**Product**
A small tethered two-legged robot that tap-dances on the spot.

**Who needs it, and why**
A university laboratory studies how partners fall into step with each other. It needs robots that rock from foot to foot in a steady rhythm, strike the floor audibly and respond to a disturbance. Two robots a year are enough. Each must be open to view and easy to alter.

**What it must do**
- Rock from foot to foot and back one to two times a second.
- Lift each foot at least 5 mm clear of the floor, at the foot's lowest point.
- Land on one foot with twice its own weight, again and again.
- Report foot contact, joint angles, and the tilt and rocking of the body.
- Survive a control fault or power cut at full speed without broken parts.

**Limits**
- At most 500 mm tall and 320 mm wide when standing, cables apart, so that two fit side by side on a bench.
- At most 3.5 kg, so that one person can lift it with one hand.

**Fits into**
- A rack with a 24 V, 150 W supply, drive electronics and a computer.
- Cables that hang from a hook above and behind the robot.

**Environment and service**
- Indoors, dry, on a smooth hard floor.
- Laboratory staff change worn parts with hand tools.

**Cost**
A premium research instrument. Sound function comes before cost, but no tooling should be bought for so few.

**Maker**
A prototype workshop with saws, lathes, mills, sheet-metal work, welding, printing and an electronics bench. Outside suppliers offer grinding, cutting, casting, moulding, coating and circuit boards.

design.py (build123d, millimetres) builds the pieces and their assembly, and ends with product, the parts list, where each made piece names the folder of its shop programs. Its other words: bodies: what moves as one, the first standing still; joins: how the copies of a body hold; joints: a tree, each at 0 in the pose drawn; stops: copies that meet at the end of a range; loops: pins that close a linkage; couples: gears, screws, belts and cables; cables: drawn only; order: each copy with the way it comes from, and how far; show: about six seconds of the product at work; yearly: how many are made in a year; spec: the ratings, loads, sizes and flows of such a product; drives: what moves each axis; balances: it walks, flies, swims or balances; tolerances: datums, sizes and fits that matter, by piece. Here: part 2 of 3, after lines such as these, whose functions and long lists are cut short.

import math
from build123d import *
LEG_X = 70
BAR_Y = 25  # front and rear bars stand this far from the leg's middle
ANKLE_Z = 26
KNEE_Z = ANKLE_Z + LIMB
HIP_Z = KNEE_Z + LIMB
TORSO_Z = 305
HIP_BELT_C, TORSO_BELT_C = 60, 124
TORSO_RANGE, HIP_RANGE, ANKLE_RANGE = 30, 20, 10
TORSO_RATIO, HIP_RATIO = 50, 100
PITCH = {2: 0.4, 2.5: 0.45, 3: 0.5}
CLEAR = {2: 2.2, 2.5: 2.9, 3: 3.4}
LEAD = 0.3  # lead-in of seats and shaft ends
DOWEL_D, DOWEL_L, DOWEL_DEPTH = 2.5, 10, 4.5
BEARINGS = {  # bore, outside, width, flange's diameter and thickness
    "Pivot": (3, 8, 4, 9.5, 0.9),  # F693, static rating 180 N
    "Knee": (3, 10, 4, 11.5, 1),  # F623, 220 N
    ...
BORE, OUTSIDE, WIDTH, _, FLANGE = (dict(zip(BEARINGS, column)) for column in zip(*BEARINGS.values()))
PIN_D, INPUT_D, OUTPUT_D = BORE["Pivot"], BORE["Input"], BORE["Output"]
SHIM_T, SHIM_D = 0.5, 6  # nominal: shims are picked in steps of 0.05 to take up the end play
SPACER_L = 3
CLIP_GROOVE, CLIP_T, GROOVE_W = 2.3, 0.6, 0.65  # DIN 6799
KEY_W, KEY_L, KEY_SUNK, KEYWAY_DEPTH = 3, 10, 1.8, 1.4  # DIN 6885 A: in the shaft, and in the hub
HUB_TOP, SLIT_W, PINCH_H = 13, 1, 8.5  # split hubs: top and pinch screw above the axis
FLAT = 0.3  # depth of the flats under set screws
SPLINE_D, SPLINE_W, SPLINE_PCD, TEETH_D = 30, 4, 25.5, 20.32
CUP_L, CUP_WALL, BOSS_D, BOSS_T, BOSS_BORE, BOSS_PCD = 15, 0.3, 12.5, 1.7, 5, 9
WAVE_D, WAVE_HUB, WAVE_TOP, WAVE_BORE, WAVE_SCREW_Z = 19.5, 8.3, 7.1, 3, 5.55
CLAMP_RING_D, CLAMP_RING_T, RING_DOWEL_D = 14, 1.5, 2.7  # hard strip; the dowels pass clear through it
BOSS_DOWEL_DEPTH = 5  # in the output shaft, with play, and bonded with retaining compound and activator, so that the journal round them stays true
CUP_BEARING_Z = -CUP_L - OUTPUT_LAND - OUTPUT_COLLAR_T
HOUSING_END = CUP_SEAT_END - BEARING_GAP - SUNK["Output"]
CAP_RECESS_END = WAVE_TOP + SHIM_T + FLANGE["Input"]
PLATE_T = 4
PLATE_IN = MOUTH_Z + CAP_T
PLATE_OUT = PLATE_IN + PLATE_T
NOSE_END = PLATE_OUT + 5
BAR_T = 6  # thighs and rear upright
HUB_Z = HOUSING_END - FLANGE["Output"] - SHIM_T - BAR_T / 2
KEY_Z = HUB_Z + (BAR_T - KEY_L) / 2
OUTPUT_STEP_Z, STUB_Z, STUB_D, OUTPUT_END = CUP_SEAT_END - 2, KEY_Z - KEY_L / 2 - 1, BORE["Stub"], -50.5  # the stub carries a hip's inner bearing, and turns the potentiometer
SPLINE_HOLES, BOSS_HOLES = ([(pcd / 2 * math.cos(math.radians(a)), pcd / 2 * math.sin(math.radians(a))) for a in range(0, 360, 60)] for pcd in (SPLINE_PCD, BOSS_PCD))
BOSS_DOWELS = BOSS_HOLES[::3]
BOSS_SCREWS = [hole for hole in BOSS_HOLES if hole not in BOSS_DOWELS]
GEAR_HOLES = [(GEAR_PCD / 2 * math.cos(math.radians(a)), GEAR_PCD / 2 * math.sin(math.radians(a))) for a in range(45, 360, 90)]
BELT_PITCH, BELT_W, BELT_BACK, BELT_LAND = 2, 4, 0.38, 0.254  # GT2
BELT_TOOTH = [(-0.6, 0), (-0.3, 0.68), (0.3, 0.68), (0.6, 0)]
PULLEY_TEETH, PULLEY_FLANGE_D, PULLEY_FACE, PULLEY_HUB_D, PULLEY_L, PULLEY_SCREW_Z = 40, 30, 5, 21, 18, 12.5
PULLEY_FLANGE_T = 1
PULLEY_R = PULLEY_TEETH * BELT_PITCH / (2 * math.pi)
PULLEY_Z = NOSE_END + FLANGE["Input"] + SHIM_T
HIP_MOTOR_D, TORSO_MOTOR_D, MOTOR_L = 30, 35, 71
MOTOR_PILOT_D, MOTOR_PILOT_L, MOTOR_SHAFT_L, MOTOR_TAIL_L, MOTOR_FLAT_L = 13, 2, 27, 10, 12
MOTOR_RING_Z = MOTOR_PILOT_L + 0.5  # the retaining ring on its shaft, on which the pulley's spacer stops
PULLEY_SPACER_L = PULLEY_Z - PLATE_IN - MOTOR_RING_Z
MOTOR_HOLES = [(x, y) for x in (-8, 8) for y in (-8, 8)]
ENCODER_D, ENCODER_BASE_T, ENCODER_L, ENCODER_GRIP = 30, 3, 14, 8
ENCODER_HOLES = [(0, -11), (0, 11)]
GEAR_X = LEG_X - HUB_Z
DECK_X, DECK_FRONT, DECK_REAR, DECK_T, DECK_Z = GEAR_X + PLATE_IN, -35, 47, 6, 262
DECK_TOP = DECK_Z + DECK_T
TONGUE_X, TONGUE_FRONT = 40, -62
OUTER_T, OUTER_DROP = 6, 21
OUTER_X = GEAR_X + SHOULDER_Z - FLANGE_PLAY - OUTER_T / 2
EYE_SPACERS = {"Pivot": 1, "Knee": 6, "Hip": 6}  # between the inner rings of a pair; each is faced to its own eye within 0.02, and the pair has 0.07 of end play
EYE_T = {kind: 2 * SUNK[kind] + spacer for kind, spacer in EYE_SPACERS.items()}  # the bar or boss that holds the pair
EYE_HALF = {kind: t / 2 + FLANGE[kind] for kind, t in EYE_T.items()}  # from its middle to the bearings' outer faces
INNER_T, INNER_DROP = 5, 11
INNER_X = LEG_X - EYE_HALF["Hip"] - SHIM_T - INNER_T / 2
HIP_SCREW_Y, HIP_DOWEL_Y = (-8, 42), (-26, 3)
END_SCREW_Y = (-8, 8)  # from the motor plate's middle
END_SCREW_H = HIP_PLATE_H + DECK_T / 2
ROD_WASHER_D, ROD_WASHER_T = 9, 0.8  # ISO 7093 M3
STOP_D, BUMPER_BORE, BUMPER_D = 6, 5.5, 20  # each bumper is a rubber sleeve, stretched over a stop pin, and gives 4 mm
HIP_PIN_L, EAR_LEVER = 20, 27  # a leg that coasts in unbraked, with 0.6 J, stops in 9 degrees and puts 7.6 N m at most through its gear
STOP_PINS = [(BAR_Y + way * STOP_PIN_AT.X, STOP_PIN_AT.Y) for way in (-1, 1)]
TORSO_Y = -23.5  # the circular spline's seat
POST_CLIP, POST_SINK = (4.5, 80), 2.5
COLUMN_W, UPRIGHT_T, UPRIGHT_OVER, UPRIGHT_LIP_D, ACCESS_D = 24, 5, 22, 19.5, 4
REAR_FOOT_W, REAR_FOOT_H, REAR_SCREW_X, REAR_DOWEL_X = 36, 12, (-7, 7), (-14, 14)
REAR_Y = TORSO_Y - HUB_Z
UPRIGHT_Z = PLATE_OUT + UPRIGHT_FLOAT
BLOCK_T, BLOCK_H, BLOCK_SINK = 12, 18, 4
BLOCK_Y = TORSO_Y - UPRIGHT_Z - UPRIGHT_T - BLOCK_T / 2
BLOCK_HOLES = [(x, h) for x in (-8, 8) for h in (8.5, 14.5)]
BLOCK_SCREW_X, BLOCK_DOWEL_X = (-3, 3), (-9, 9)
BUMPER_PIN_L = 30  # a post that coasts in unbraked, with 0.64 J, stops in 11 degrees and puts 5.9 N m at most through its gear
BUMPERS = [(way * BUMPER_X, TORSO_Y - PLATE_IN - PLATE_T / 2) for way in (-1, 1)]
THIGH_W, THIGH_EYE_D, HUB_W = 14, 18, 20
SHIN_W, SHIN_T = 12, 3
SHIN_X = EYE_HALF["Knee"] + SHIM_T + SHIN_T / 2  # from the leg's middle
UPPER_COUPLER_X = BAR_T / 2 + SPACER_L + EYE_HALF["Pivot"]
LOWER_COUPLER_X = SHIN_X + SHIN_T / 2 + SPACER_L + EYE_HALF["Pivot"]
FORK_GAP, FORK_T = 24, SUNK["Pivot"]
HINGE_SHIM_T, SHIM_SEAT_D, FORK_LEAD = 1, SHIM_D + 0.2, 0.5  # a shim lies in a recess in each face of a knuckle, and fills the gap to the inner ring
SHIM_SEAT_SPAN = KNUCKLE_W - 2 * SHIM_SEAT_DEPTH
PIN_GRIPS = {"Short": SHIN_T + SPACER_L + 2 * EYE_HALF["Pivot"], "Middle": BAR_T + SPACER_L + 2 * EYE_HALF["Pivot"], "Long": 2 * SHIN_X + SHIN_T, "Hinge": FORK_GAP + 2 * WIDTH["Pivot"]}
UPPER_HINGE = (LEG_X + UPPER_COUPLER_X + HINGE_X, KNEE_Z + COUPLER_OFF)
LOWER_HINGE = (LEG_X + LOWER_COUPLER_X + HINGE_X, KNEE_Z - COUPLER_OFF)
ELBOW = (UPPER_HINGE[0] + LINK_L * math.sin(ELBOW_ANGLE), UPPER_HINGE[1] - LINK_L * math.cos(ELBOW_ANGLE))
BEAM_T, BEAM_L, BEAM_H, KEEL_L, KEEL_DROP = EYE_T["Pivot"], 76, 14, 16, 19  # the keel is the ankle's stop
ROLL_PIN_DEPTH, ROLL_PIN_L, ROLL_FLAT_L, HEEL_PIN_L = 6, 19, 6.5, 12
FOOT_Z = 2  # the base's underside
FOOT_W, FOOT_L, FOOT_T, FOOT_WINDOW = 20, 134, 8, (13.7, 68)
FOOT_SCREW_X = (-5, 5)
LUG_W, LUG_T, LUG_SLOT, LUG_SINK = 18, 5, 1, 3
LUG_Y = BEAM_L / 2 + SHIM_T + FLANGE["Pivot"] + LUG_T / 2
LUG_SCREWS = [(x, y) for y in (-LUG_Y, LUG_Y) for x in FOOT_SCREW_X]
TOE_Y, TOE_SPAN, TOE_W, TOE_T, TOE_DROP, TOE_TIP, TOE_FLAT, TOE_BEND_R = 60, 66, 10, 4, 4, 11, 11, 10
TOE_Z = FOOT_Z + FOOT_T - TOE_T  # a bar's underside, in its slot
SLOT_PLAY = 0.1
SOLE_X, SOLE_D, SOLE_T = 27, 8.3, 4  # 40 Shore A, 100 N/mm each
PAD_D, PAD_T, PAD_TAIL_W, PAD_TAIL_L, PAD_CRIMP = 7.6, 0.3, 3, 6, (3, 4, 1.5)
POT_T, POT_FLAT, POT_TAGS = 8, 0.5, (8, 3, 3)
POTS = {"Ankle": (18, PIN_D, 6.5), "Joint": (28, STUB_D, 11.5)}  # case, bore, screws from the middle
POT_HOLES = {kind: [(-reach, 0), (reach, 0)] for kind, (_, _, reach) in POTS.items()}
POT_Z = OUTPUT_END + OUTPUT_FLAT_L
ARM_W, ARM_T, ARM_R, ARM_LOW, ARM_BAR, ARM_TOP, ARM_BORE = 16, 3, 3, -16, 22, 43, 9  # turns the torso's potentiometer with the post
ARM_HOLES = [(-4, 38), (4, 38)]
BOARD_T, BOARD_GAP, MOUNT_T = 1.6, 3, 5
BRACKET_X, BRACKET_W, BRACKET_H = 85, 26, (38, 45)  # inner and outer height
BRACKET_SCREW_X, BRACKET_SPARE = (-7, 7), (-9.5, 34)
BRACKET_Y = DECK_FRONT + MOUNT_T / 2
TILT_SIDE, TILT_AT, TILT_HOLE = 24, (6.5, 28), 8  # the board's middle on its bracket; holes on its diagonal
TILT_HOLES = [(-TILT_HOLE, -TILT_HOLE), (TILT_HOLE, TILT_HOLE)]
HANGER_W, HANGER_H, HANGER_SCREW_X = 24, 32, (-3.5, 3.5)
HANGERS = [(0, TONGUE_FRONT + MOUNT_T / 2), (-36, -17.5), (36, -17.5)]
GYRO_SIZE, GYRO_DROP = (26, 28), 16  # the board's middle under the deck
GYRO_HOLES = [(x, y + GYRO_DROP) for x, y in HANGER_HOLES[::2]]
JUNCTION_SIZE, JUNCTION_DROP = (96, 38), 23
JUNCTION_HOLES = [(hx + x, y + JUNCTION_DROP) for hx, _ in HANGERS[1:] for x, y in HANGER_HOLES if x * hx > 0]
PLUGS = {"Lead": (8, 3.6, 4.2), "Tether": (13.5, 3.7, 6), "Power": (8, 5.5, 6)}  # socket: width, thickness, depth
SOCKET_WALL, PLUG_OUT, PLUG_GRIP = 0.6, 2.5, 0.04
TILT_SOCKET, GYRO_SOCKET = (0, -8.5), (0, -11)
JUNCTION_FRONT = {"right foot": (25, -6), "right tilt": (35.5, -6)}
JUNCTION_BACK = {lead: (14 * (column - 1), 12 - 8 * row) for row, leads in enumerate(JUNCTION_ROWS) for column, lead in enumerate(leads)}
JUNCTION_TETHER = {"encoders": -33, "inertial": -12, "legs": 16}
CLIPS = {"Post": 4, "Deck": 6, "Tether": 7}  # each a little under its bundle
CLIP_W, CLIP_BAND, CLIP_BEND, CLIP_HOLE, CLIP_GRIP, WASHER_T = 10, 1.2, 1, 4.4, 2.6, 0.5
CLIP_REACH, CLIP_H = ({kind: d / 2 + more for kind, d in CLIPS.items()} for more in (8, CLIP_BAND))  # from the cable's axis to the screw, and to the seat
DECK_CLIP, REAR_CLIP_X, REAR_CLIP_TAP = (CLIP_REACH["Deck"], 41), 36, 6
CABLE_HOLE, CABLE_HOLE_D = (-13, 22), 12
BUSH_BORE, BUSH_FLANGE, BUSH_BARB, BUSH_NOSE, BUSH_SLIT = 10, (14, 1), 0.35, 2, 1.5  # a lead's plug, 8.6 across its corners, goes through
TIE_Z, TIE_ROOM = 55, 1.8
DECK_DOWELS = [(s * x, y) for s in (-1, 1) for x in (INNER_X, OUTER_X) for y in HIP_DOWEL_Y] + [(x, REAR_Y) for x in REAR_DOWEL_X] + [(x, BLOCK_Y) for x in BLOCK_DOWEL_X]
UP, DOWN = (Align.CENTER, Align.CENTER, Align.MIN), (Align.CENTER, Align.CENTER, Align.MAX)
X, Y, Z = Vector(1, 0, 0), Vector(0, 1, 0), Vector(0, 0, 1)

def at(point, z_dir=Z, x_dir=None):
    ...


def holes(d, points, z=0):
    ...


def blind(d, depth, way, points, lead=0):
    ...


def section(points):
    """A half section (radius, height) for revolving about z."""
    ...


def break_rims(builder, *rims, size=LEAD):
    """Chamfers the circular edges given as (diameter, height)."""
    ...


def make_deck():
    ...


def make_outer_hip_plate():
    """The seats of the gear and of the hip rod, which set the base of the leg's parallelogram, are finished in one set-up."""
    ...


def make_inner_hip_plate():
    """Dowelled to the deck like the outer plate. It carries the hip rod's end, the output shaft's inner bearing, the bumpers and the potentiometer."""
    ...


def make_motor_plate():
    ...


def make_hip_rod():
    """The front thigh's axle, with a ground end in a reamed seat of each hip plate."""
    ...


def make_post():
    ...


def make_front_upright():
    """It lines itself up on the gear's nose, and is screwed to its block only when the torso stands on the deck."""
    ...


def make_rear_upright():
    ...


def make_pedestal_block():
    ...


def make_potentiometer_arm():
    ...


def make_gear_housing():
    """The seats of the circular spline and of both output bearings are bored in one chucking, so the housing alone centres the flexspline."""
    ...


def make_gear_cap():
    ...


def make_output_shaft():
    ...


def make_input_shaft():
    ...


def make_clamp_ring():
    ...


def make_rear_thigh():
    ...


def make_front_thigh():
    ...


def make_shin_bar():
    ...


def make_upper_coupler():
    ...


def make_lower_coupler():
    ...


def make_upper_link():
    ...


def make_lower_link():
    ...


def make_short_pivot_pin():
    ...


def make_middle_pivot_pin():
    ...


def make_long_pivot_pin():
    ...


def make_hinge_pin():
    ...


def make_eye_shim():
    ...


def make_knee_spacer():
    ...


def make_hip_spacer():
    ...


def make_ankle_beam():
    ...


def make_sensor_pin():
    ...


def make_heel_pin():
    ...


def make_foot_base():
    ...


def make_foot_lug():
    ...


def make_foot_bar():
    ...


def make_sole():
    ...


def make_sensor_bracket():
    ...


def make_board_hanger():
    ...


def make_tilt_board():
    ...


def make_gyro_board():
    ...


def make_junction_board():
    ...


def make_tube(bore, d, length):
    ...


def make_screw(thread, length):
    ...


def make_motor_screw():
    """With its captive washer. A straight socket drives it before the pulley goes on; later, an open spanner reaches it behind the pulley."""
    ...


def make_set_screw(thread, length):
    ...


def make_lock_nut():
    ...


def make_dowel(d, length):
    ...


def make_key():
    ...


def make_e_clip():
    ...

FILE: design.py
def make_outer_ring(bore, d, width, flange, top):
    """With its balls and shields. The flange's underside, or the outer face of a plain ring, lies on z = 0."""
    low, r, shield, ring = top - width, d / 2, (0.68 * bore + 0.32 * d) / 2 + 0.1, (0.25 * bore + 0.75 * d) / 2
    rim = [(r, 0), (flange / 2, 0), (flange / 2, top)] if flange else [(r, top)]
    with BuildPart() as outer:
        revolve(section([(ring, low), (r - 0.2, low), (r, low + 0.2), *rim, (ring, top), (ring, top - 0.3), (shield, top - 0.3), (shield, low + 0.3), (ring, low + 0.3)]), Axis.Z)
    return outer.part


def make_inner_ring(bore, d, width, flange, top):
    with BuildPart() as inner:
        with Locations((0, 0, top)):
            Cylinder((0.68 * bore + 0.32 * d) / 2, width, align=DOWN)
        Hole(bore / 2)
    return inner.part


def make_circular_spline():
    with BuildPart() as ring:
        Cylinder(SPLINE_D / 2, SPLINE_W, align=UP)
        break_rims(ring, (SPLINE_D, 0), (SPLINE_D, SPLINE_W))
        Hole(TEETH_D / 2)  # teeth drawn smooth
        holes(CLEAR[2], SPLINE_HOLES)
    return ring.part


def make_flexspline():
    r, low = TEETH_D / 2 - 0.06, -CUP_L
    with BuildPart() as cup:
        revolve(section([(BOSS_BORE / 2, low), (BOSS_D / 2, low), (BOSS_D / 2, low + 0.1), (r - 1, low + 0.1), (r, low + 1.1), (r, SPLINE_W), (r - CUP_WALL, SPLINE_W),
                         (r - CUP_WALL, low + 1.2), (r - 1.1, low + 0.1 + CUP_WALL), (BOSS_D / 2, low + 0.1 + CUP_WALL), (BOSS_D / 2, low + BOSS_T), (BOSS_BORE / 2, low + BOSS_T)]), Axis.Z)
        holes(CLEAR[2], BOSS_SCREWS)
        holes(DOWEL_D, BOSS_DOWELS)  # reamed out from 2.2 to H7, the seat of an ISO 8734 dowel, in line with the shaft's
    return cup.part


def make_wave_generator():
    top = SPLINE_W - 0.3
    with BuildPart() as plug:
        revolve(section([(WAVE_BORE / 2, 0), (WAVE_D / 2, 0), (WAVE_D / 2, top), (8.9, top), (8.9, 2.5), (7.7, 2.5), (7.7, top), (WAVE_HUB / 2, top), (WAVE_HUB / 2, WAVE_TOP), (WAVE_BORE / 2, WAVE_TOP)]), Axis.Z)
        for way in (X, Y):
            blind(2, WAVE_HUB / 2 + 1, way, [way * (WAVE_HUB / 2 + 1) + Z * WAVE_SCREW_Z])
    return plug.part


def make_pulley():
    tip = PULLEY_R - BELT_LAND
    with BuildPart() as pulley:
        with Locations((0, 0, 0), (0, 0, PULLEY_FLANGE_T + PULLEY_FACE)):
            Cylinder(PULLEY_FLANGE_D / 2, PULLEY_FLANGE_T, align=UP)
        Cylinder(PULLEY_HUB_D / 2, PULLEY_L, align=UP)
        break_rims(pulley, (PULLEY_HUB_D, PULLEY_L), size=0.5)
        with BuildSketch(Plane.XY.offset(PULLEY_FLANGE_T)):
            Circle(tip)
            with PolarLocations(tip, PULLEY_TEETH, 180 / PULLEY_TEETH):
                Polygon((0.3, 0.75), (-0.75, 0.4), (-0.75, -0.4), (0.3, -0.75), align=None, mode=Mode.SUBTRACT)
        extrude(amount=PULLEY_FACE)
        Hole(INPUT_D / 2)
        for way in (X, Y):
            blind(3, PULLEY_HUB_D / 2 + 1, way, [way * (PULLEY_HUB_D / 2 + 1) + Z * PULLEY_SCREW_Z])
    return pulley.part


def make_belt(centres):
    """Round two equal pulleys, at the origin and at x = centres."""
    half = centres + math.pi * PULLEY_R

    def point(along, inward):
        r, way, s = PULLEY_R - inward, 1 if along < half else -1, along % half
        turn = max(s - centres, 0) / PULLEY_R
        return centres / 2 + way * (min(s, centres) - centres / 2 + r * math.sin(turn)), way * r * math.cos(turn)

    teeth = round(2 * half / BELT_PITCH)
    with BuildPart() as belt:
        with BuildSketch():
            with Locations((centres / 2, 0)):
                SlotCenterToCenter(centres, 2 * (PULLEY_R + BELT_BACK))
            Polygon(*[point((k + 0.5) * BELT_PITCH + u, BELT_LAND + h) for k in range(teeth) for u, h in BELT_TOOTH][::-1], align=None, mode=Mode.SUBTRACT)
        extrude(amount=BELT_W / 2, both=True)
    return belt.part


def socket_shell(kind, where):
    """A keyed shell, open toward z of where."""
    width, thick, depth = PLUGS[kind]
    with Locations(where):
        Box(width, thick, depth, align=UP)
        with Locations((0, 0, SOCKET_WALL)):
            add(make_plug_nose(kind), mode=Mode.SUBTRACT)


def make_plug_nose(kind, grip=0):
    width, thick, depth = PLUGS[kind]
    with BuildPart() as nose:
        with BuildSketch() as face:
            Rectangle(width - 2 * SOCKET_WALL + grip, thick - 2 * SOCKET_WALL + grip)
            chamfer(face.vertices().group_by(Axis.Y)[-1], 0.6)
        extrude(amount=depth - SOCKET_WALL)
    return nose.part


def make_socket(kind):
    with BuildPart() as socket:
        socket_shell(kind, Location())
    return socket.part


def make_plug(kind):
    """Stands where its socket does."""
    width, thick, depth = PLUGS[kind]
    with BuildPart() as plug:
        with Locations((0, 0, SOCKET_WALL)):
            add(make_plug_nose(kind, PLUG_GRIP))
        with Locations((0, 0, depth)):
            Box(width, thick - 0.4, PLUG_OUT, align=UP)
    return plug.part


def power_socket(d):
    return at((d / 2 - 1, 0, 5 - MOTOR_L), X, Y)


ENCODER_SOCKET = at((ENCODER_D / 2 - 1, 0, 3 - ENCODER_L), X, Y)


def make_motor_stator(d):
    """Can, end shields and core magnet; the mounting face lies on z = 0."""
    r, bore = d / 2, INPUT_D / 2 + 0.05
    with BuildPart() as stator:
        revolve(section([(bore, MOTOR_PILOT_L), (MOTOR_PILOT_D / 2, MOTOR_PILOT_L), (MOTOR_PILOT_D / 2, 0), (r - 0.5, 0), (r, -0.5), (r, -MOTOR_L), (bore, -MOTOR_L),
                         (bore, 8 - MOTOR_L), (r - 2.5, 8 - MOTOR_L), (r - 2.5, -7), (r - 5, -7), (r - 5, 20 - MOTOR_L), (bore, 20 - MOTOR_L)]), Axis.Z)
        blind(2.5, 5.5, Z, [(x, y, 0) for x, y in MOTOR_HOLES])
        blind(2, 5.5, -Z, [(x, y, -MOTOR_L) for x, y in ENCODER_HOLES])
        socket_shell("Power", power_socket(d))
    return stator.part


def make_motor_rotor(d):
    """Shaft with its retaining ring, commutator and ironless winding."""
    r, shaft = d / 2, INPUT_D / 2
    with BuildPart() as rotor:
        revolve(section([(0, MOTOR_SHAFT_L), (shaft - LEAD, MOTOR_SHAFT_L), (shaft, MOTOR_SHAFT_L - LEAD), (shaft, 19 - MOTOR_L), (r - 4.6, 19 - MOTOR_L), (r - 4.6, -9), (r - 2.9, -9),
                         (r - 2.9, 16 - MOTOR_L), (4, 16 - MOTOR_L), (4, 8.1 - MOTOR_L), (shaft, 8.1 - MOTOR_L), (shaft, -MOTOR_L - MOTOR_TAIL_L), (0, -MOTOR_L - MOTOR_TAIL_L)]), Axis.Z)
        with Locations((0, 0, MOTOR_RING_Z)):
            Cylinder(SHIM_D / 2, 0.4, align=DOWN)
        with Locations((shaft - FLAT, 0, MOTOR_SHAFT_L)):
            Box(1, INPUT_D, MOTOR_FLAT_L, align=(Align.MIN, Align.CENTER, Align.MAX), mode=Mode.SUBTRACT)
    return rotor.part


def make_encoder_base():
    with BuildPart() as base:
        Cylinder(ENCODER_D / 2, ENCODER_BASE_T, align=DOWN)
        Hole(INPUT_D / 2 + 1)
        holes(CLEAR[2], ENCODER_HOLES)
    return base.part


def make_encoder_cover():
    with BuildPart() as cover:
        with Locations((0, 0, -ENCODER_BASE_T)):
            Cylinder(ENCODER_D / 2, ENCODER_L - ENCODER_BASE_T, align=DOWN)
        break_rims(cover, (ENCODER_D, -ENCODER_L), size=1)
        blind(16, 9, Z, [(0, 0, -ENCODER_BASE_T)])
        holes(CLEAR[2], ENCODER_HOLES)
        blind(4.2, ENCODER_L - ENCODER_GRIP, -Z, [(x, y, -ENCODER_L) for x, y in ENCODER_HOLES])
        socket_shell("Lead", ENCODER_SOCKET)
    return cover.part


def make_encoder_disc():
    with BuildPart() as disc:
        revolve(section([(INPUT_D / 2, -4), (7.5, -4), (7.5, -4.5), (3.5, -4.5), (3.5, -MOTOR_TAIL_L), (INPUT_D / 2, -MOTOR_TAIL_L)]), Axis.Z)
    return disc.part


def make_pot_case(kind):
    d, bore, _ = POTS[kind]
    with BuildPart() as case:
        Cylinder(d / 2, POT_T, align=UP)
        break_rims(case, (d, POT_T), size=0.5)
        blind(bore + 3.1, POT_T - 1, -Z, [(0, 0, 0)])
        holes(CLEAR[2], POT_HOLES[kind])
        with Locations((0, -d / 2, POT_T / 2)):
            Box(*POT_TAGS)
    return case.part


def make_pot_rotor(kind):
    bore = POTS[kind][1]
    with BuildPart() as rotor:
        with BuildSketch(Plane.XY.offset(0.5)):
            Circle(bore / 2 + 1.5)
            Circle(bore / 2, mode=Mode.SUBTRACT)
            with Locations((bore / 2 - POT_FLAT, 0)):
                Rectangle(1, 0.75 * bore, align=(Align.MIN, Align.CENTER))
        extrude(amount=POT_T - 1.6)
    return rotor.part


def make_cable_tie():
    """Round a shin bar and the foot's leads, which run along its face toward +x."""
    with BuildPart() as tie:
        with BuildSketch():
            with Locations((TIE_ROOM / 2, 0)):
                RectangleRounded(SHIN_T + TIE_ROOM + 2, SHIN_W + 2, 1)
                Rectangle(SHIN_T + TIE_ROOM, SHIN_W, mode=Mode.SUBTRACT)
            with Locations((0, SHIN_W / 2 + 2)):
                Rectangle(4, 3)
        extrude(amount=1.25, both=True)
    return tie.part


def make_force_pad():
    with BuildPart() as pad:
        Cylinder(PAD_D / 2, PAD_T, align=UP)
        Box(PAD_TAIL_W, PAD_TAIL_L, PAD_T, align=(Align.CENTER, Align.MIN, Align.MIN))
        with Locations((0, PAD_TAIL_L, 0)):
            Box(*PAD_CRIMP, align=(Align.CENTER, Align.MIN, Align.MIN))  # the tail's two contacts, in their sleeve
    return pad.part


def make_cable_bush():
    bore, r, (flange, top), catch = BUSH_BORE / 2, (CABLE_HOLE_D - SLOT_PLAY) / 2, BUSH_FLANGE, -DECK_T - SLOT_PLAY
    with BuildPart() as bush:
        revolve(section([(bore, top), (flange / 2, top), (flange / 2, 0), (r, 0), (r, catch), (CABLE_HOLE_D / 2 + BUSH_BARB, catch), (r - LEAD, catch - BUSH_NOSE), (bore, catch - BUSH_NOSE)]), Axis.Z)
        break_rims(bush, (BUSH_BORE, top))
        with PolarLocations(0, 2, 45, 180):
            Box(2 * CABLE_HOLE_D, BUSH_SLIT, 2 * DECK_T, align=DOWN, mode=Mode.SUBTRACT)
    return bush.part


def make_cable_clip(kind):
    """The cable runs along y above the origin; the screw stands toward +x."""
    r, bend, end = (CLIPS[kind] + CLIP_BAND) / 2, CLIP_BEND + CLIP_BAND / 2, CLIP_REACH[kind] + CLIP_W / 2
    eye, upper = CLIP_H[kind], CLIP_GRIP - CLIP_BAND / 2
    fall = math.degrees(math.asin((eye - upper - bend) / (r + bend)))
    knee = (r + bend) * math.cos(math.radians(fall))
    with BuildPart() as clip:
        with BuildLine(Plane.XZ) as path:
            Line((end, CLIP_BAND / 2), (0, CLIP_BAND / 2))
            CenterArc((0, eye), r, -90, -270 - fall)
            CenterArc((knee, upper + bend), bend, 180 - fall, 90 + fall)
            Line((knee, upper), (end, upper))
        with BuildSketch(Plane(origin=(end, 0, CLIP_BAND / 2), x_dir=Y, z_dir=-X)):
            Rectangle(CLIP_W, CLIP_BAND)
        sweep(path=path.line)
        holes(CLIP_HOLE, [(CLIP_REACH[kind], 0)])
        fillet(clip.edges().filter_by(Axis.Z).group_by(Axis.X)[-1], 0.4 * CLIP_W)
    return clip.part


# ---- Where each copy stands, what carries it, and the order in which it goes in
PLACES, BODIES, JOINS, JOINTS, LOOPS, COUPLES, STOPS, DRIVES, MOUTHS = {}, {"frame": []}, [], [], [], [], [], [], {}


def place(piece, body, where):
    PLACES.setdefault(piece, []).append(where)
    copy = f"{piece}-{len(PLACES[piece])}"
    BODIES.setdefault(body, []).append(copy)
    return copy


def axis_of(where, way=Z):
    return (where * Pos(way)).position - where.position


def put(copies, way=None, travel=20):
    step = {"put": [copies] if isinstance(copies, str) else copies}
    return step if way is None else {**step, "from": list(way), "travel": travel}


def group(name, steps):
    return {"group": name, "steps": steps}


def screws(size, body, where, points, z=0, travel=16, kind="Screw"):
    return put([place(f"{kind} {size}", body, where * Pos(x, y, z)) for x, y in points], axis_of(where), travel)


def bearing(kind, where, housing, outer_body, inner_body, travel=8, join="press"):
    rings = [place(f"{kind} bearing outer ring", outer_body, where), place(f"{kind} bearing inner ring", inner_body, where)]
    JOINS.append([rings[0], housing, join])
    return put(rings, axis_of(where), travel)


def set_screws(size, length, body, where, shaft_d, height):
    """One on the flat, and one a quarter turn on."""
    spots = [where * at(way * (r + length) + Z * height, way) for way, r in ((X, shaft_d / 2 - FLAT), (Y, shaft_d / 2))]
    return [put(place(f"Set screw {size}", body, spot), axis_of(spot), 12) for spot in spots]


def plug_in(kind, name, body, where, socket):
    plug = place(f"{kind} plug", body, where)
    JOINS.append([plug, socket, "press"])  # its contacts and a friction lock hold it
    MOUTHS[name] = (body, (where * Pos(0, 0, PLUGS[kind][2] + PLUG_OUT)).position, axis_of(where))
    return put(plug, axis_of(where), 7)


def potentiometer(kind, name, where, case_body, rotor_body, rotor_turn=0, screw="M2x12"):
    """Its lead is soldered to the tags at the case's side."""
    parts = [place(f"{kind} potentiometer case", case_body, where), place(f"{kind} potentiometer rotor", rotor_body, where * Rot(0, 0, rotor_turn))]
    MOUTHS[name] = (case_body, (where * Pos(-POT_TAGS[0] / 2, -POTS[kind][0] / 2 - 0.7, POT_T / 2)).position, axis_of(where, -X))
    return [put(parts, axis_of(where), 10), screws(screw, case_body, where, POT_HOLES[kind], POT_T, 14)]


def hinge(name, on, moves, point, axis, **more):
    JOINTS.append({"name": name, "type": "hinge", "on": on, "moves": moves, "at": list(point), "axis": list(axis), **more})


def loop(first, second, point, axis):
    LOOPS.append({"between": [first, second], "at": list(point), "axis": list(axis)})


def gear(name, size, where, case, output, plate, screw, sink=0, turn=0):
    """Steps that build a strain wave gear on its plate, with vent and key turned by turn; also the output shaft and the two copies that mesh."""
    out, spin, turned = axis_of(where), f"{name} input", where * Rot(0, 0, turn)
    housing, cap = place("Gear housing", case, turned), place("Gear cap", case, where)
    shaft, quill = place("Output shaft", output, turned), place("Input shaft", spin, where)
    cup, wave = place(f"{size} flexspline", output, where), place(f"{size} wave generator", spin, where)
    key = turned * at((OUTPUT_D / 2 - KEY_SUNK, 0, KEY_Z), X, Z)
    dowels = [place("Gear dowel", output, where * Pos(x, y, -CUP_L - BOSS_DOWEL_DEPTH)) for x, y in BOSS_DOWELS]
    JOINS.extend([dowel, shaft, "glue"] for dowel in dowels)  # the compound sets with the flexspline screwed down on its pilot
    steps = [
        group(f"{name} output", [put(shaft), put(cup, out, 25), put(place("Clamp ring", output, where * Pos(0, 0, BOSS_T - CUP_L)), out, 25),
                                 screws("M2x8", output, where, BOSS_SCREWS, BOSS_T + CLAMP_RING_T - CUP_L, 28, "Gear screw"), put(dowels, out, 28)]),
        group(f"{name} wave", [put(quill), put(wave, -out, 12), *set_screws("M2x3", 3, spin, where, WAVE_BORE, WAVE_SCREW_Z),
                               put(place("E-clip", spin, where * Pos(0, 0, -CLIP_T)), axis_of(where, -X), 8),
                               put(place("Input shim", spin, where * Pos(0, 0, WAVE_TOP)), out, 35)]),
        group(f"{name} cap", [put(cap), bearing("Input", where * at((0, 0, CAP_RECESS_END), -Z), cap, case, spin),
                              bearing("Input", where * Pos(0, 0, NOSE_END), cap, case, spin), put(f"@{name} wave", -out, 35),
                              put(place("Input shim", spin, where * Pos(0, 0, PULLEY_Z - SHIM_T)), out, 20)]),
        put(housing), bearing("Cup", where * Pos(0, 0, CUP_BEARING_Z), housing, case, output, 32),
        bearing("Output", where * at((0, 0, HOUSING_END), -Z), housing, case, output), put(f"@{name} output", out, 60),
        put(place(f"{size} circular spline", case, where), out, 12), screws("M2x8", case, where, SPLINE_HOLES, SPLINE_W, kind="Gear screw"), put(f"@{name} cap", out, 14),
        put(plate, out, 32), screws(screw, case, where, GEAR_HOLES, PLATE_OUT - sink),
        put(place("Output shim", output, where * Pos(0, 0, HUB_Z + BAR_T / 2)), -out, 25), put(place("Key", output, key), axis_of(key), 6)]
    hinge(spin, case, spin, where.position, out)
    return steps, shaft, [wave, cup]


def pinch(body, where, width, shaft, hub):
    """The hub is pushed home on its shim with 30 N, which preloads the gear's two bearings, and is then clamped."""
    JOINS.append([hub, shaft, "clamp"])
    return screws("M3x20", body, where * at((width / 2, PINCH_H, 0), X), [(0, 0)], travel=22, kind="Clamp screw")


def motor(name, size, d, where, case, centres, turn, way_in):
    """Steps that add motor, encoder, pulleys and belt to a gear; also the motor's two parts."""
    out, spin, rotor_body = axis_of(where), f"{name} input", f"{name} rotor"
    face = where * Pos(0, centres, PLATE_IN) * Rot(0, 0, turn)
    rear = face * Pos(0, 0, -MOTOR_L)
    stator, rotor = place(f"{size} motor stator", case, face), place(f"{size} motor rotor", rotor_body, face)
    encoder = [place("Encoder base", case, rear), place("Encoder cover", case, rear), place("Encoder disc", rotor_body, rear)]
    JOINS.append([encoder[2], rotor, "press"])  # the disc's hub grips by a set screw of its own
    steps = [group(f"{name} motor", [put([stator, rotor]), put(encoder, -out, 14), screws("M2x12", case, rear * Rot(0, 180, 0), ENCODER_HOLES, ENCODER_GRIP)]),
             {"put": [f"@{name} motor"], "path": way_in}, screws("M2.5x8", case, face, MOTOR_HOLES, PLATE_T, 28, "Motor screw"),
             put(place("Pulley spacer", rotor_body, face * Pos(0, 0, MOTOR_RING_Z)), out, 28)]
    seats_of = ((rotor_body, face * Pos(0, 0, PULLEY_Z - PLATE_IN)), (spin, where * Pos(0, 0, PULLEY_Z)))
    pulleys = [place("Pulley", body, spot) for body, spot in seats_of]
    belt = place(f"{size} belt", case, where * Pos(0, 0, PULLEY_Z + PULLEY_FLANGE_T + PULLEY_FACE / 2) * Rot(0, 0, 90))
    # A gauge over both shafts, set to the tensioned belt, places the motor in its slots while its screws are tightened.
    # Only then is the belt looped round both pulleys, which slide on together up to their spacer and shim.
    steps += [group(f"{name} belt", [put(pulleys), {"put": [belt], "in_place": "wound"}]), put(f"@{name} belt", out, 22),
              *[step for body, spot in seats_of for step in set_screws("M3x6", 6, body, spot, INPUT_D, PULLEY_SCREW_Z)], plug_in("Power", f"{name} motor", case, face * power_socket(d), stator),
              plug_in("Lead", f"{name} encoder", case, rear * ENCODER_SOCKET, encoder[1])]
    hinge(rotor_body, case, rotor_body, face.position, out)
    COUPLES.append({"follows": rotor_body, "drive": spin, "between": pulleys, "belt": belt})
    return steps, [stator, rotor]


def eye(kind, copy, body, pin_body, centre):
    """Two flanged bearings, one from each side of a bar, with a spacer between their inner rings."""
    first, second = (bearing(kind, at(Vector(centre) + way * EYE_T[kind] / 2, way), copy, body, pin_body) for way in (X, -X))
    spacer = place("Eye shim" if kind == "Pivot" else f"{kind} spacer", pin_body, at(Vector(centre) - X * EYE_SPACERS[kind] / 2, X))
    return [first, put(spacer, -X, 12), second]


def fork(copy, body, knuckle_body, centre):
    """A bearing in each cheek, pressed in on the bench with an anvil in the fork."""
    return [bearing("Pivot", at(centre + way * (FORK_GAP / 2 + FORK_T), way), copy, body, knuckle_body) for way in (-Y, Y)]


def hinge_shims(body, *centres):
    """Picked to fill the fork, and stuck in the knuckle's recesses with grease."""
    return [put([place("Hinge shim", body, at(centre + way * SHIM_SEAT_SPAN / 2, way)) for centre in centres], way, 25) for way in (-Y, Y)]


def side_hinge(body, centre):
    """The nut clamps inner rings, shims and knuckle into one solid stack, so that none of its pull goes through the balls."""
    half = Y * PIN_GRIPS["Hinge"] / 2
    return [put(place("Hinge pin", body, at(centre - half, -Y)), -Y, 40), put(place("Lock nut M3", body, at(centre + half, Y)), Y, 8)]


def leg(side, s):
    """Steps that build one leg from the thighs to the ankle beam, with its side elbow built aside; also the rear thigh and the beam."""
    out, ends = s * X, (("rear", BAR_Y), ("front", -BAR_Y))
    beam_body, upper_body, lower_body = f"{side} ankle beam", f"{side} upper coupler", f"{side} lower coupler"

    def spot(x, y, z):
        return Vector(s * (LEG_X + x), y, z)

    def flat(x, y, z):
        return at(spot(x, y, z), X, Y)

    beam = place("Ankle beam", beam_body, flat(0, 0, ANKLE_Z))
    groups = [group(beam_body, [put(beam), *[step for end, y in ends for step in eye("Pivot", beam, beam_body, f"{side} {end} shin", spot(0, y, ANKLE_Z))]])]
    steps, closing, thighs = [put(f"@{beam_body}")], [], {}
    for end, y in ends:
        thigh_body, shin_body = f"{side} {end} thigh", f"{side} {end} shin"
        thighs[end] = place(f"{end.title()} thigh", thigh_body, flat(0, y, HIP_Z))
        hip_eye = eye("Hip", thighs[end], thigh_body, "frame", spot(0, y, HIP_Z)) if end == "front" else []
        groups.append(group(thigh_body, [put(thighs[end]), *eye("Knee", thighs[end], thigh_body, shin_body, spot(0, y, KNEE_Z)), *hip_eye]))
        levels, face = (KNEE_Z, ANKLE_Z), SHIN_X + SHIN_T / 2
        outer_fill, inner_fill = ([place(piece, shin_body, at(spot(way * EYE_HALF[kind], y, z), out * way))
                                   for piece, kind, z in (("Pivot shim", "Knee", KNEE_Z), ("Pivot spacer", "Pivot", ANKLE_Z))] for way in (1, -1))
        groups.append(group(shin_body, [put(place("Shin bar", shin_body, flat(SHIN_X, y, KNEE_Z))),
                                        put([place("Long pivot pin", shin_body, at(spot(face, y, z), out)) for z in levels], out, 28), put(outer_fill, -out, 25)]))
        steps += [put(f"@{shin_body}", out, 25), put(f"@{thigh_body}", -out, 25)]
        inner_bar = place("Shin bar", shin_body, flat(-SHIN_X, y, KNEE_Z))
        closing += [put(inner_fill, -out, 14), put(inner_bar, -out, 10), put([place("Lock nut M3", shin_body, at(spot(-face, y, z), -out)) for z in levels], -out, 8)]
        if end == "front":
            tie = place("Cable tie", shin_body, at(spot(-SHIN_X, y, TIE_Z), s * Z, out))
            JOINS.append([tie, inner_bar, "tie"])
            closing.append({"put": [tie], "in_place": "tied"})
        hinge(f"{side} {end} knee", thigh_body, shin_body, spot(0, y, KNEE_Z), X)
    top, elbow, foot = (Vector(s * x, 0, z) for x, z in (UPPER_HINGE, ELBOW, LOWER_HINGE))
    upper_link_body, lower_link_body, half, nuts = f"{side} upper link", f"{side} lower link", EYE_HALF["Pivot"], []
    for level, limb, pin, x, z in (("Upper", "thigh", "Middle", UPPER_COUPLER_X, UPPER_HINGE[1]), ("Lower", "shin", "Short", LOWER_COUPLER_X, LOWER_HINGE[1])):
        body, bars = f"{side} {level.lower()} coupler", [(f"{side} {end} {limb}", y) for end, y in ends]
        coupler = place(f"{level} coupler", body, at(spot(x, 0, z), Z, out))
        groups.append(group(body, [put(coupler), *[step for bar, y in bars for step in eye("Pivot", coupler, body, bar, spot(x, y, z))],
                                   *(fork(coupler, body, upper_link_body, top) if level == "Upper" else hinge_shims(body, foot)),
                                   put([place(f"{pin} pivot pin", bar, at(spot(x + half, y, z), out)) for bar, y in bars], out, 25),
                                   put([place("Pivot spacer", bar, at(spot(x - half, y, z), -out)) for bar, y in bars], -out, 16)]))
        nuts += [place("Lock nut M3", bar, at(spot(x + half - PIN_GRIPS[pin], y, z), -out)) for bar, y in bars]
        hinge(body, bars[0][0], body, spot(x, BAR_Y, z), X)
        loop(body, bars[1][0], spot(x, -BAR_Y, z), X)
    upper_link = place("Upper link", upper_link_body, at(top, -s * Y, elbow - top))
    lower_link = place("Lower link", lower_link_body, at(foot, -s * Y, elbow - foot))
    groups += [group(lower_link_body, [put(lower_link), *fork(lower_link, lower_link_body, upper_link_body, elbow), *fork(lower_link, lower_link_body, lower_body, foot)]),
               group(upper_link_body, [put(upper_link), *hinge_shims(upper_link_body, top, elbow)]),
               group(f"{side} elbow", [put(f"@{upper_body}"), put(f"@{upper_link_body}", out, 20), *side_hinge(upper_link_body, top),
                                       put(f"@{lower_link_body}", out, 25), *side_hinge(upper_link_body, elbow),
                                       put(f"@{lower_body}", -out, 25), *side_hinge(lower_body, foot)])]
    steps += [put(f"@{side} elbow", out, 16), put(nuts, -out, 8), *closing]
    hinge(f"{side} upper side hinge", upper_body, upper_link_body, top, Y)
    hinge(f"{side} side elbow", upper_link_body, lower_link_body, elbow, Y)
    loop(lower_link_body, lower_body, foot, Y)
    hinge(f"{side} ankle pitch", f"{side} rear shin", beam_body, spot(0, BAR_Y, ANKLE_Z), X)
    loop(beam_body, f"{side} front shin", spot(0, -BAR_Y, ANKLE_Z), X)
    return groups + steps, thighs["rear"], beam


def foot(side, s, beam):
    body, beam_body, centre = f"{side} foot", f"{side} ankle beam", Vector(s * LEG_X, 0, ANKLE_Z)
    ground = Pos(s * LEG_X, 0, FOOT_Z)
    base, steps, bars = place("Foot base", body, ground), [], []
    for end, way, piece in (("toe", -Y, "Sensor pin"), ("heel", Y, "Heel pin")):
        pin = place(piece, beam_body, at(centre + way * (BEAM_L / 2 - ROLL_PIN_DEPTH), way, X))
        lug = place("Foot lug", body, at(centre + way * LUG_Y, -Y, X))
        rings = bearing("Pivot", at(centre + way * (LUG_Y - LUG_T / 2), -way), lug, body, beam_body)
        JOINS.append([pin, beam, "press"])
        steps += [group(f"{side} {end} lug", [put(lug), rings]),
                  put(pin, way, 10), put(place("Pivot shim", beam_body, at(centre + way * BEAM_L / 2, way)), way, 16), put(f"@{side} {end} lug", way, 16)]
    for end, turn in (("toe", 0), ("heel", 180)):
        under = Pos(s * LEG_X, 0, 0) * Rot(0, 0, turn) * Pos(0, -TOE_Y, 0)
        bar = place("Foot bar", body, under * at((0, 0, TOE_Z), -Y, X))
        pads, soles = ([place(piece, body, under * Pos(x, 0, z)) for x in (-SOLE_X, SOLE_X)] for piece, z in (("Force pad", SOLE_T), ("Sole", 0)))
        JOINS.extend(join for pad, sole in zip(pads, soles) for join in ([pad, bar, "glue"], [sole, bar, "press"]))
        bars += [group(f"{side} {end} bar", [put(bar), put(pads, -Z, 6), put(soles, -Z, 6)]), put(f"@{side} {end} bar", Z, 12)]
    pot = at(centre - Y * (LUG_Y + LUG_T / 2), -Y, X)
    steps += [put(base, -Z, 8), screws("M2.5x8", body, ground * Rot(0, 180, 0), LUG_SCREWS, -LUG_SINK), *bars,
              screws("M2.5x8", body, ground, [(x, y) for x in FOOT_SCREW_X for y in (-TOE_Y, TOE_Y)], FOOT_T),
              *potentiometer("Ankle", f"{side} ankle", pot, body, beam_body)]
    hinge(f"{side} ankle roll", beam_body, body, centre, Y, range=[-ANKLE_RANGE, ANKLE_RANGE], holds_by="load", after={f"{side} hip": HIP_RANGE})
    STOPS.extend({"joint": f"{side} ankle roll", "at": angle, "between": [base, beam]} for angle in (-ANKLE_RANGE, ANKLE_RANGE))
    return steps

def hip(side, s):
    """Steps that build a leg between its hip plates, hang it under the deck and add its motor."""
    name, out, thigh_body = f"{side} hip", s * X, f"{side} rear thigh"
    where, turn = at((s * GEAR_X, BAR_Y, HIP_Z), out, s * Y), 0 if s > 0 else 180
    hinge(name, "frame", thigh_body, (s * LEG_X, BAR_Y, HIP_Z), X, range=[-HIP_RANGE, HIP_RANGE])
    hinge(f"{side} front hip", "frame", f"{side} front thigh", (s * LEG_X, -BAR_Y, HIP_Z), X)
    leg_steps, thigh, beam = leg(side, s)
    steps, shaft, mesh = gear(name, "Hip", where, "frame", thigh_body, place("Motor plate", "frame", where * Pos(0, 0, PLATE_IN)), "M2.5x12", turn=turn)
    COUPLES.append({"follows": f"{name} input", "drive": name, "ratio": -s * HIP_RATIO, "between": mesh, "unit": True})
    outer, inner = (place(piece, "frame", at((s * x, 0, HIP_Z), X, Y)) for piece, x in (("Outer hip plate", OUTER_X), ("Inner hip plate", INNER_X)))
    stops = [place("Hip stop pin", "frame", at((s * (INNER_X - INNER_T / 2), y, HIP_Z + h), out)) for y, h in STOP_PINS]
    bumpers = [place("Hip bumper", "frame", at((s * (INNER_X + INNER_T / 2), y, HIP_Z + h), out)) for y, h in STOP_PINS]
    JOINS.extend(join for pin, bumper in zip(stops, bumpers) for join in ([pin, inner, "press"], [bumper, pin, "press"]))

    def front(x, way):
        return at((s * x, -BAR_Y, HIP_Z), way)

    def rod_screw(x, way):
        return [put(place("Rod washer", "frame", front(x, way)), way, 5), screws("M3x8", "frame", front(x, way), [(0, 0)], ROD_WASHER_T)]

    # The hip shim is picked so that the plates stand as far apart as their dowels. The stub's bearing is pushed up to the shaft's shoulder,
    # and its compound sets only after the plates are screwed under the deck: it lies in line with the gear's own two, and strains neither.
    steps += [put(outer, -out, 55), put(place("Hip rod", "frame", front(LEG_X + EYE_HALF["Hip"], out)), -out, 10), *rod_screw(OUTER_X + OUTER_T / 2, out),
              put(f"@{side} leg", -out, 26), pinch(thigh_body, at((s * LEG_X, BAR_Y, HIP_Z), X, Y), HUB_W, shaft, thigh),
              put(place("Hip shim", "frame", front(LEG_X - EYE_HALF["Hip"], -out)), -out, 8), put(f"@{side} inner plate", -out, 28), *rod_screw(INNER_X - INNER_T / 2, -out),
              bearing("Stub", where * at((0, 0, STUB_Z - WIDTH["Stub"]), -Z), inner, "frame", thigh_body, 14, "glue"),
              *potentiometer("Joint", f"{name} angle", where * at((0, 0, POT_Z), -Z, -X), "frame", thigh_body, 180 - turn)]
    inner_steps = [put(inner), put(stops, out, 10), put(bumpers, out, 18)]
    drive_steps, by = motor(name, "Hip", HIP_MOTOR_D, where, "frame", HIP_BELT_C, turn, [list(-out * 30), [0, 0, 50]])
    DRIVES.append({"joint": name, "by": by, "rated": 2.4, "peak": 4.8, "speed": 230})
    top = Pos(0, 0, DECK_TOP)
    return [group(f"{side} leg", leg_steps + foot(side, s, beam)), group(f"{side} inner plate", inner_steps), group(name, steps), put(f"@{name}", -Z, 70),
            screws("M3x12", "frame", top, [(s * OUTER_X, y) for y in HIP_SCREW_Y]), screws("M2.5x10", "frame", top, [(s * INNER_X, y) for y in HIP_SCREW_Y]),
            screws("M3x10", "frame", where, [(y, END_SCREW_H) for y in END_SCREW_Y], PLATE_OUT), *drive_steps]


def cable_clip(kind, size, body, where):
    return [put(place(f"{kind} clip", body, where * Pos(-CLIP_REACH[kind], 0)), axis_of(where), 8), put(place("Washer M3", body, where * Pos(0, 0, CLIP_GRIP)), axis_of(where), 8),
            screws(size, body, where, [(0, 0)], CLIP_GRIP + WASHER_T, 10)]


def torso():
    """The gear's housing swings with the post; its output shaft is clamped in the rear upright, which alone holds it endwise."""
    where, under = at((0, TORSO_Y, TORSO_Z), -Y, X), at((0, 0, DECK_Z), -Z, X)
    hinge("torso roll", "frame", "torso", where.position, -Y, range=[-TORSO_RANGE, TORSO_RANGE])
    steps, shaft, mesh = gear("torso", "Torso", where, "torso", "frame", place("Post", "torso", where * Pos(0, 0, PLATE_IN)), "M2.5x10", POST_SINK)
    COUPLES.append({"follows": "torso input", "drive": "torso roll", "ratio": TORSO_RATIO, "between": mesh, "unit": True})
    hub, block = where * Pos(0, 0, HUB_Z), at((0, BLOCK_Y, DECK_TOP), -Y, X)
    rear, front = place("Rear upright", "frame", hub), place("Front upright", "frame", where * Pos(0, 0, UPRIGHT_Z))
    front_steps = [put(front), bearing("Trunnion", where * at((0, 0, UPRIGHT_Z), -Z), front, "frame", "torso")]
    drive_steps, by = motor("torso", "Torso", TORSO_MOTOR_D, where, "torso", TORSO_BELT_C, -90, [[0, 32, 0]])
    DRIVES.append({"joint": "torso roll", "by": by, "rated": 1.8, "peak": 3.3, "speed": 344})
    steps += [*cable_clip("Post", "M3x6", "torso", where * at((*POST_CLIP, PLATE_IN), -Z, X)), put(rear, Y, 25), pinch("frame", hub, COLUMN_W, shaft, rear),
              put(place("Potentiometer arm", "torso", where), Y, 20), screws("M2x6", "torso", where * Rot(0, 180, 0), ARM_HOLES, ARM_T - PLATE_IN, 10),
              *potentiometer("Joint", "torso angle", where * at((0, 0, POT_Z), -Z, -Y), "torso", "frame", -90, "M2x10"), put("@front upright", -Y, 28), *drive_steps]
    return [group("front upright", front_steps), group("torso", steps),
            put(place("Pedestal block", "frame", block), Z, 10), screws("M2.5x10", "frame", under, [(x, -BLOCK_Y) for x in BLOCK_SCREW_X]),
            put("@torso", Z, 60), screws("M3x12", "frame", under, [(x, -REAR_Y) for x in REAR_SCREW_X]), screws("M2.5x12", "frame", block, BLOCK_HOLES, BLOCK_T / 2 - BLOCK_SINK)]


def board(name, piece, where, points, sockets):
    """A board on its spacers, facing forward, with its sockets soldered on and its leads plugged in."""
    copy = place(piece, "frame", where)
    fitted = [(kind, lead, where * spot, place(f"{kind} socket", "frame", where * spot), axis_of(where) * side) for kind, lead, spot, side in sockets]
    JOINS.extend([socket, copy, "solder"] for _, _, _, socket, _ in fitted)  # by their pins, which aren't drawn
    return [group(name, [put(copy), *[put(socket, way, 8) for _, _, _, socket, way in fitted]]),
            put([place("Board spacer", "frame", where * Pos(x, y, -BOARD_GAP)) for x, y in points], -Y, 6), put(f"@{name}", -Y, 10),
            screws("M2x8", "frame", where, points, BOARD_T, 10), *[plug_in(kind, lead, "frame", spot, socket) for kind, lead, spot, socket, _ in fitted]]


def deck():
    """Steps that prepare the deck, and steps that fit its boards."""
    copy, top, under = place("Deck", "frame", Pos(0, 0, DECK_Z)), Pos(0, 0, DECK_TOP), at((0, 0, DECK_Z), -Z, X)
    down = [place("Frame dowel", "frame", at((x, y, DECK_TOP), -Z)) for x, y in DECK_DOWELS if abs(x) > TONGUE_X]
    up = [place("Frame dowel", "frame", Pos(x, y, DECK_Z)) for x, y in DECK_DOWELS if abs(x) < TONGUE_X]
    bush = place("Cable bush", "frame", top * Pos(CABLE_HOLE))
    pins, bumpers = ([place(piece, "frame", Pos(x, y, z)) for x, y in BUMPERS] for piece, z in (("Torso stop pin", DECK_Z), ("Bumper", DECK_TOP)))
    JOINS.extend([*([pin, copy, "press"] for pin in down + up + pins), *([bumper, pin, "press"] for bumper, pin in zip(bumpers, pins)), [bush, copy, "snap"]])
    stand_off = MOUNT_T / 2 + BOARD_GAP
    first = [put(copy), put(down, -Z, 12), put(up + pins, Z, 12), put(bumpers, Z, 22), put(bush, Z, 12),
             put([place("Sensor bracket", "frame", at((s * BRACKET_X, BRACKET_Y, DECK_TOP), -s * Y, s * X)) for s in (-1, 1)], Z, 10),
             screws("M2.5x10", "frame", under, [(s * BRACKET_X + x, -BRACKET_Y) for s in (-1, 1) for x in BRACKET_SCREW_X]),
             put([place("Board hanger", "frame", at((x, y, DECK_Z), -Y, X)) for x, y in HANGERS], -Z, 10),
             screws("M2.5x10", "frame", top, [(hx + x, y) for hx, y in HANGERS for x in HANGER_SCREW_X]),
             *cable_clip("Deck", "M3x8", "frame", top * Pos(DECK_CLIP)), *cable_clip("Tether", "M3x8", "frame", at((REAR_CLIP_X, DECK_REAR, DECK_Z + DECK_T / 2), Y, -X))]
    last = []
    for side, s in (("left", -1), ("right", 1)):
        where = at((s * (BRACKET_X + TILT_AT[0]), BRACKET_Y - stand_off, DECK_TOP + TILT_AT[1]), -Y, X) * Rot(0, 0, 45)
        last += board(f"{side} tilt board", "Tilt board", where, TILT_HOLES, [("Lead", f"{side} tilt", Pos(*TILT_SOCKET, BOARD_T), 1)])
    mouth_y = -JUNCTION_SIZE[1] / 2 + PLUGS["Tether"][2]
    sockets = ([("Lead", f"junction {lead}", Pos(x, y, BOARD_T), 1) for lead, (x, y) in JUNCTION_FRONT.items()]
               + [("Lead", f"junction {lead}", at((x, y, 0), -Z, X), -1) for lead, (x, y) in JUNCTION_BACK.items()]
               + [("Tether", f"tether {lead}", at((x, mouth_y, BOARD_T + PLUGS["Tether"][1] / 2), -Y, X), 1) for lead, x in JUNCTION_TETHER.items()])
    last += board("junction board", "Junction board", at((0, HANGERS[1][1] - stand_off, DECK_Z - JUNCTION_DROP), -Y, X), JUNCTION_HOLES, sockets)
    last += board("gyro board", "Gyro board", at((0, HANGERS[0][1] - stand_off, DECK_Z - GYRO_DROP), -Y, X), GYRO_HOLES, [("Lead", "gyro", Pos(*GYRO_SOCKET, BOARD_T), 1)])
    return first, last


DECK_STEPS, BOARD_STEPS = deck()
ORDER = [*DECK_STEPS, *hip("left", -1), *hip("right", 1), *torso(), *BOARD_STEPS]


def copies(piece, shape):
    return [where * shape for where in PLACES[piece]]


if __name__ == "__main__":
    assembly = Compound(children=[
        *copies("Deck", make_deck()),  # Deck
        *copies("Outer hip plate", make_outer_hip_plate()),  # Outer hip plate
        *copies("Inner hip plate", make_inner_hip_plate()),  # Inner hip plate
        *copies("Motor plate", make_motor_plate()),  # Motor plate
        *copies("Hip rod", make_hip_rod()),  # Hip rod
        *copies("Post", make_post()),  # Post
        *copies("Front upright", make_front_upright()),  # Front upright
        *copies("Rear upright", make_rear_upright()),  # Rear upright
        *copies("Pedestal block", make_pedestal_block()),  # Pedestal block
        *copies("Potentiometer arm", make_potentiometer_arm()),  # Potentiometer arm
        *copies("Gear housing", make_gear_housing()),  # Gear housing
        *copies("Gear cap", make_gear_cap()),  # Gear cap
        *copies("Output shaft", make_output_shaft()),  # Output shaft
        *copies("Input shaft", make_input_shaft()),  # Input shaft
        *copies("Clamp ring", make_clamp_ring()),  # Clamp ring
        *copies("Rear thigh", make_rear_thigh()),  # Rear thigh
        *copies("Front thigh", make_front_thigh()),  # Front thigh
        *copies("Shin bar", make_shin_bar()),  # Shin bar
        *copies("Upper coupler", make_upper_coupler()),  # Upper coupler
        *copies("Lower coupler", make_lower_coupler()),  # Lower coupler
        *copies("Upper link", make_upper_link()),  # Upper link
        *copies("Lower link", make_lower_link()),  # Lower link
        *copies("Short pivot pin", make_short_pivot_pin()),  # Short pivot pin
        *copies("Middle pivot pin", make_middle_pivot_pin()),  # Middle pivot pin
        *copies("Long pivot pin", make_long_pivot_pin()),  # Long pivot pin
        *copies("Hinge pin", make_hinge_pin()),  # Hinge pin
        *copies("Eye shim", make_eye_shim()),  # Eye shim
        *copies("Knee spacer", make_knee_spacer()),  # Knee spacer
        *copies("Hip spacer", make_hip_spacer()),  # Hip spacer
        *copies("Ankle beam", make_ankle_beam()),  # Ankle beam
        *copies("Sensor pin", make_sensor_pin()),  # Sensor pin
        *copies("Heel pin", make_heel_pin()),  # Heel pin
        *copies("Foot base", make_foot_base()),  # Foot base
        *copies("Foot lug", make_foot_lug()),  # Foot lug
        *copies("Foot bar", make_foot_bar()),  # Foot bar
        *copies("Sole", make_sole()),  # Sole
        *copies("Sensor bracket", make_sensor_bracket()),  # Sensor bracket
        *copies("Board hanger", make_board_hanger()),  # Board hanger
        *copies("Tilt board", make_tilt_board()),  # Tilt board
        *copies("Gyro board", make_gyro_board()),  # Gyro board
        *copies("Junction board", make_junction_board()),  # Junction board
        *copies("Hip motor stator", make_motor_stator(HIP_MOTOR_D)),  # Hip motor stator
        *copies("Hip motor rotor", make_motor_rotor(HIP_MOTOR_D)),  # Hip motor rotor
        *copies("Torso motor stator", make_motor_stator(TORSO_MOTOR_D)),  # Torso motor stator
        *copies("Torso motor rotor", make_motor_rotor(TORSO_MOTOR_D)),  # Torso motor rotor
        *copies("Encoder base", make_encoder_base()),  # Encoder base
        *copies("Encoder cover", make_encoder_cover()),  # Encoder cover
        *copies("Encoder disc", make_encoder_disc()),  # Encoder disc
        *copies("Hip circular spline", make_circular_spline()),  # Hip circular spline
        *copies("Hip flexspline", make_flexspline()),  # Hip flexspline
        *copies("Hip wave generator", make_wave_generator()),  # Hip wave generator
        *copies("Torso circular spline", make_circular_spline()),  # Torso circular spline
        *copies("Torso flexspline", make_flexspline()),  # Torso flexspline
        *copies("Torso wave generator", make_wave_generator()),  # Torso wave generator
        *copies("Pulley", make_pulley()),  # Pulley
        *copies("Hip belt", make_belt(HIP_BELT_C)),  # Hip belt
        *copies("Torso belt", make_belt(TORSO_BELT_C)),  # Torso belt
        *copies("Pivot bearing outer ring", make_outer_ring(*BEARINGS["Pivot"])),  # Pivot bearing outer ring
        *copies("Pivot bearing inner ring", make_inner_ring(*BEARINGS["Pivot"])),  # Pivot bearing inner ring
        *copies("Knee bearing outer ring", make_outer_ring(*BEARINGS["Knee"])),  # Knee bearing outer ring
        *copies("Knee bearing inner ring", make_inner_ring(*BEARINGS["Knee"])),  # Knee bearing inner ring
        *copies("Hip bearing outer ring", make_outer_ring(*BEARINGS["Hip"])),  # Hip bearing outer ring
        *copies("Hip bearing inner ring", make_inner_ring(*BEARINGS["Hip"])),  # Hip bearing inner ring
        *copies("Input bearing outer ring", make_outer_ring(*BEARINGS["Input"])),  # Input bearing outer ring
        *copies("Input bearing inner ring", make_inner_ring(*BEARINGS["Input"])),  # Input bearing inner ring
        *copies("Output bearing outer ring", make_outer_ring(*BEARINGS["Output"])),  # Output bearing outer ring
        *copies("Output bearing inner ring", make_inner_ring(*BEARINGS["Output"])),  # Output bearing inner ring
        *copies("Cup bearing outer ring", make_outer_ring(*BEARINGS["Cup"])),  # Cup bearing outer ring
        *copies("Cup bearing inner ring", make_inner_ring(*BEARINGS["Cup"])),  # Cup bearing inner ring
        *copies("Stub bearing outer ring", make_outer_ring(*BEARINGS["Stub"])),  # Stub bearing outer ring
        *copies("Stub bearing inner ring", make_inner_ring(*BEARINGS["Stub"])),  # Stub bearing inner ring
        *copies("Trunnion bearing outer ring", make_outer_ring(*BEARINGS["Trunnion"])),  # Trunnion bearing outer ring
        *copies("Trunnion bearing inner ring", make_inner_ring(*BEARINGS["Trunnion"])),  # Trunnion bearing inner ring
        *copies("Ankle potentiometer case", make_pot_case("Ankle")),  # Ankle potentiometer case
        *copies("Ankle potentiometer rotor", make_pot_rotor("Ankle")),  # Ankle potentiometer rotor
        *copies("Joint potentiometer case", make_pot_case("Joint")),  # Joint potentiometer case
        *copies("Joint potentiometer rotor", make_pot_rotor("Joint")),  # Joint potentiometer rotor
        *copies("Cable tie", make_cable_tie()),  # Cable tie
        *copies("Force pad", make_force_pad()),  # Force pad
        *copies("Bumper", make_tube(BUMPER_BORE, BUMPER_D, BUMPER_PIN_L - DECK_T)),  # Bumper
        *copies("Hip bumper", make_tube(BUMPER_BORE, BUMPER_D, HIP_PIN_L - INNER_T)),  # Hip bumper
        *copies("Cable bush", make_cable_bush()),  # Cable bush
        *copies("Post clip", make_cable_clip("Post")),  # Post clip
        *copies("Deck clip", make_cable_clip("Deck")),  # Deck clip
        *copies("Tether clip", make_cable_clip("Tether")),  # Tether clip
        *copies("Lead socket", make_socket("Lead")),  # Lead socket
        *copies("Lead plug", make_plug("Lead")),  # Lead plug
        *copies("Tether socket", make_socket("Tether")),  # Tether socket
        *copies("Tether plug", make_plug("Tether")),  # Tether plug
        *copies("Power plug", make_plug("Power")),  # Power plug
        *copies("Pivot spacer", make_tube(3.2, 6, SPACER_L)),  # Pivot spacer
        *copies("Pulley spacer", make_tube(4.2, 6, PULLEY_SPACER_L)),  # Pulley spacer
        *copies("Board spacer", make_tube(2.2, 4, BOARD_GAP)),  # Board spacer
        *copies("Pivot shim", make_tube(PIN_D + 0.05, SHIM_D, SHIM_T)),  # Pivot shim
        *copies("Hinge shim", make_tube(PIN_D + 0.05, SHIM_D, HINGE_SHIM_T)),  # Hinge shim
        *copies("Hip shim", make_tube(BORE["Hip"] + 0.05, 8, SHIM_T)),  # Hip shim
        *copies("Input shim", make_tube(INPUT_D + 0.05, SHIM_D, SHIM_T)),  # Input shim
        *copies("Output shim", make_tube(OUTPUT_D + 0.05, 13, SHIM_T)),  # Output shim
        *copies("E-clip", make_e_clip()),  # E-clip
        *copies("Key", make_key()),  # Key
        *copies("Frame dowel", make_dowel(DOWEL_D, DOWEL_L)),  # Frame dowel
        *copies("Gear dowel", make_dowel(DOWEL_D, DOWEL_L)),  # Gear dowel
        *copies("Hip stop pin", make_dowel(STOP_D, HIP_PIN_L)),  # Hip stop pin
        *copies("Torso stop pin", make_dowel(STOP_D, BUMPER_PIN_L)),  # Torso stop pin
        *copies("Lock nut M3", make_lock_nut()),  # Lock nut M3
        *copies("Set screw M2x3", make_set_screw(2, 3)),  # Set screw M2x3
        *copies("Set screw M3x6", make_set_screw(3, 6)),  # Set screw M3x6
        *copies("Washer M3", make_tube(3.2, 7, WASHER_T)),  # Washer M3
        *copies("Rod washer", make_tube(3.2, ROD_WASHER_D, ROD_WASHER_T)),  # Rod washer
        *copies("Gear screw M2x8", make_screw(2, 8)),  # Gear screw M2x8
        *copies("Clamp screw M3x20", make_screw(3, 20)),  # Clamp screw M3x20
        *copies("Motor screw M2.5x8", make_motor_screw()),  # Motor screw M2.5x8
        *copies("Screw M2x6", make_screw(2, 6)),  # Screw M2x6
        *copies("Screw M2x8", make_screw(2, 8)),  # Screw M2x8
        *copies("Screw M2x10", make_screw(2, 10)),  # Screw M2x10
        *copies("Screw M2x12", make_screw(2, 12)),  # Screw M2x12
        *copies("Screw M2.5x8", make_screw(2.5, 8)),  # Screw M2.5x8
        *copies("Screw M2.5x10", make_screw(2.5, 10)),  # Screw M2.5x10
        *copies("Screw M2.5x12", make_screw(2.5, 12)),  # Screw M2.5x12
        *copies("Screw M3x6", make_screw(3, 6)),  # Screw M3x6
        *copies("Screw M3x8", make_screw(3, 8)),  # Screw M3x8
        *copies("Screw M3x10", make_screw(3, 10)),  # Screw M3x10
        *copies("Screw M3x12", make_screw(3, 12)),  # Screw M3x12
    ])


def made(names, material, finish, **more):
    return {name: {"folder": name.lower().replace(" ", "_"), "material": material, "finish": finish, **more} for name in names}


def bought(what, material, finish, grams, **more):
    return {"bought": what, "material": material, "finish": finish, "grams": grams, **more}


def thread(d, start, end, male=False):
    return {"male": male, "d": d, "pitch": PITCH[d], "from": list(start), "to": list(end)}


def radial_threads(d, bore, outside, z):
    return [thread(d, way * bore / 2 + Z * z, way * outside / 2 + Z * z) for way in (X, Y)]
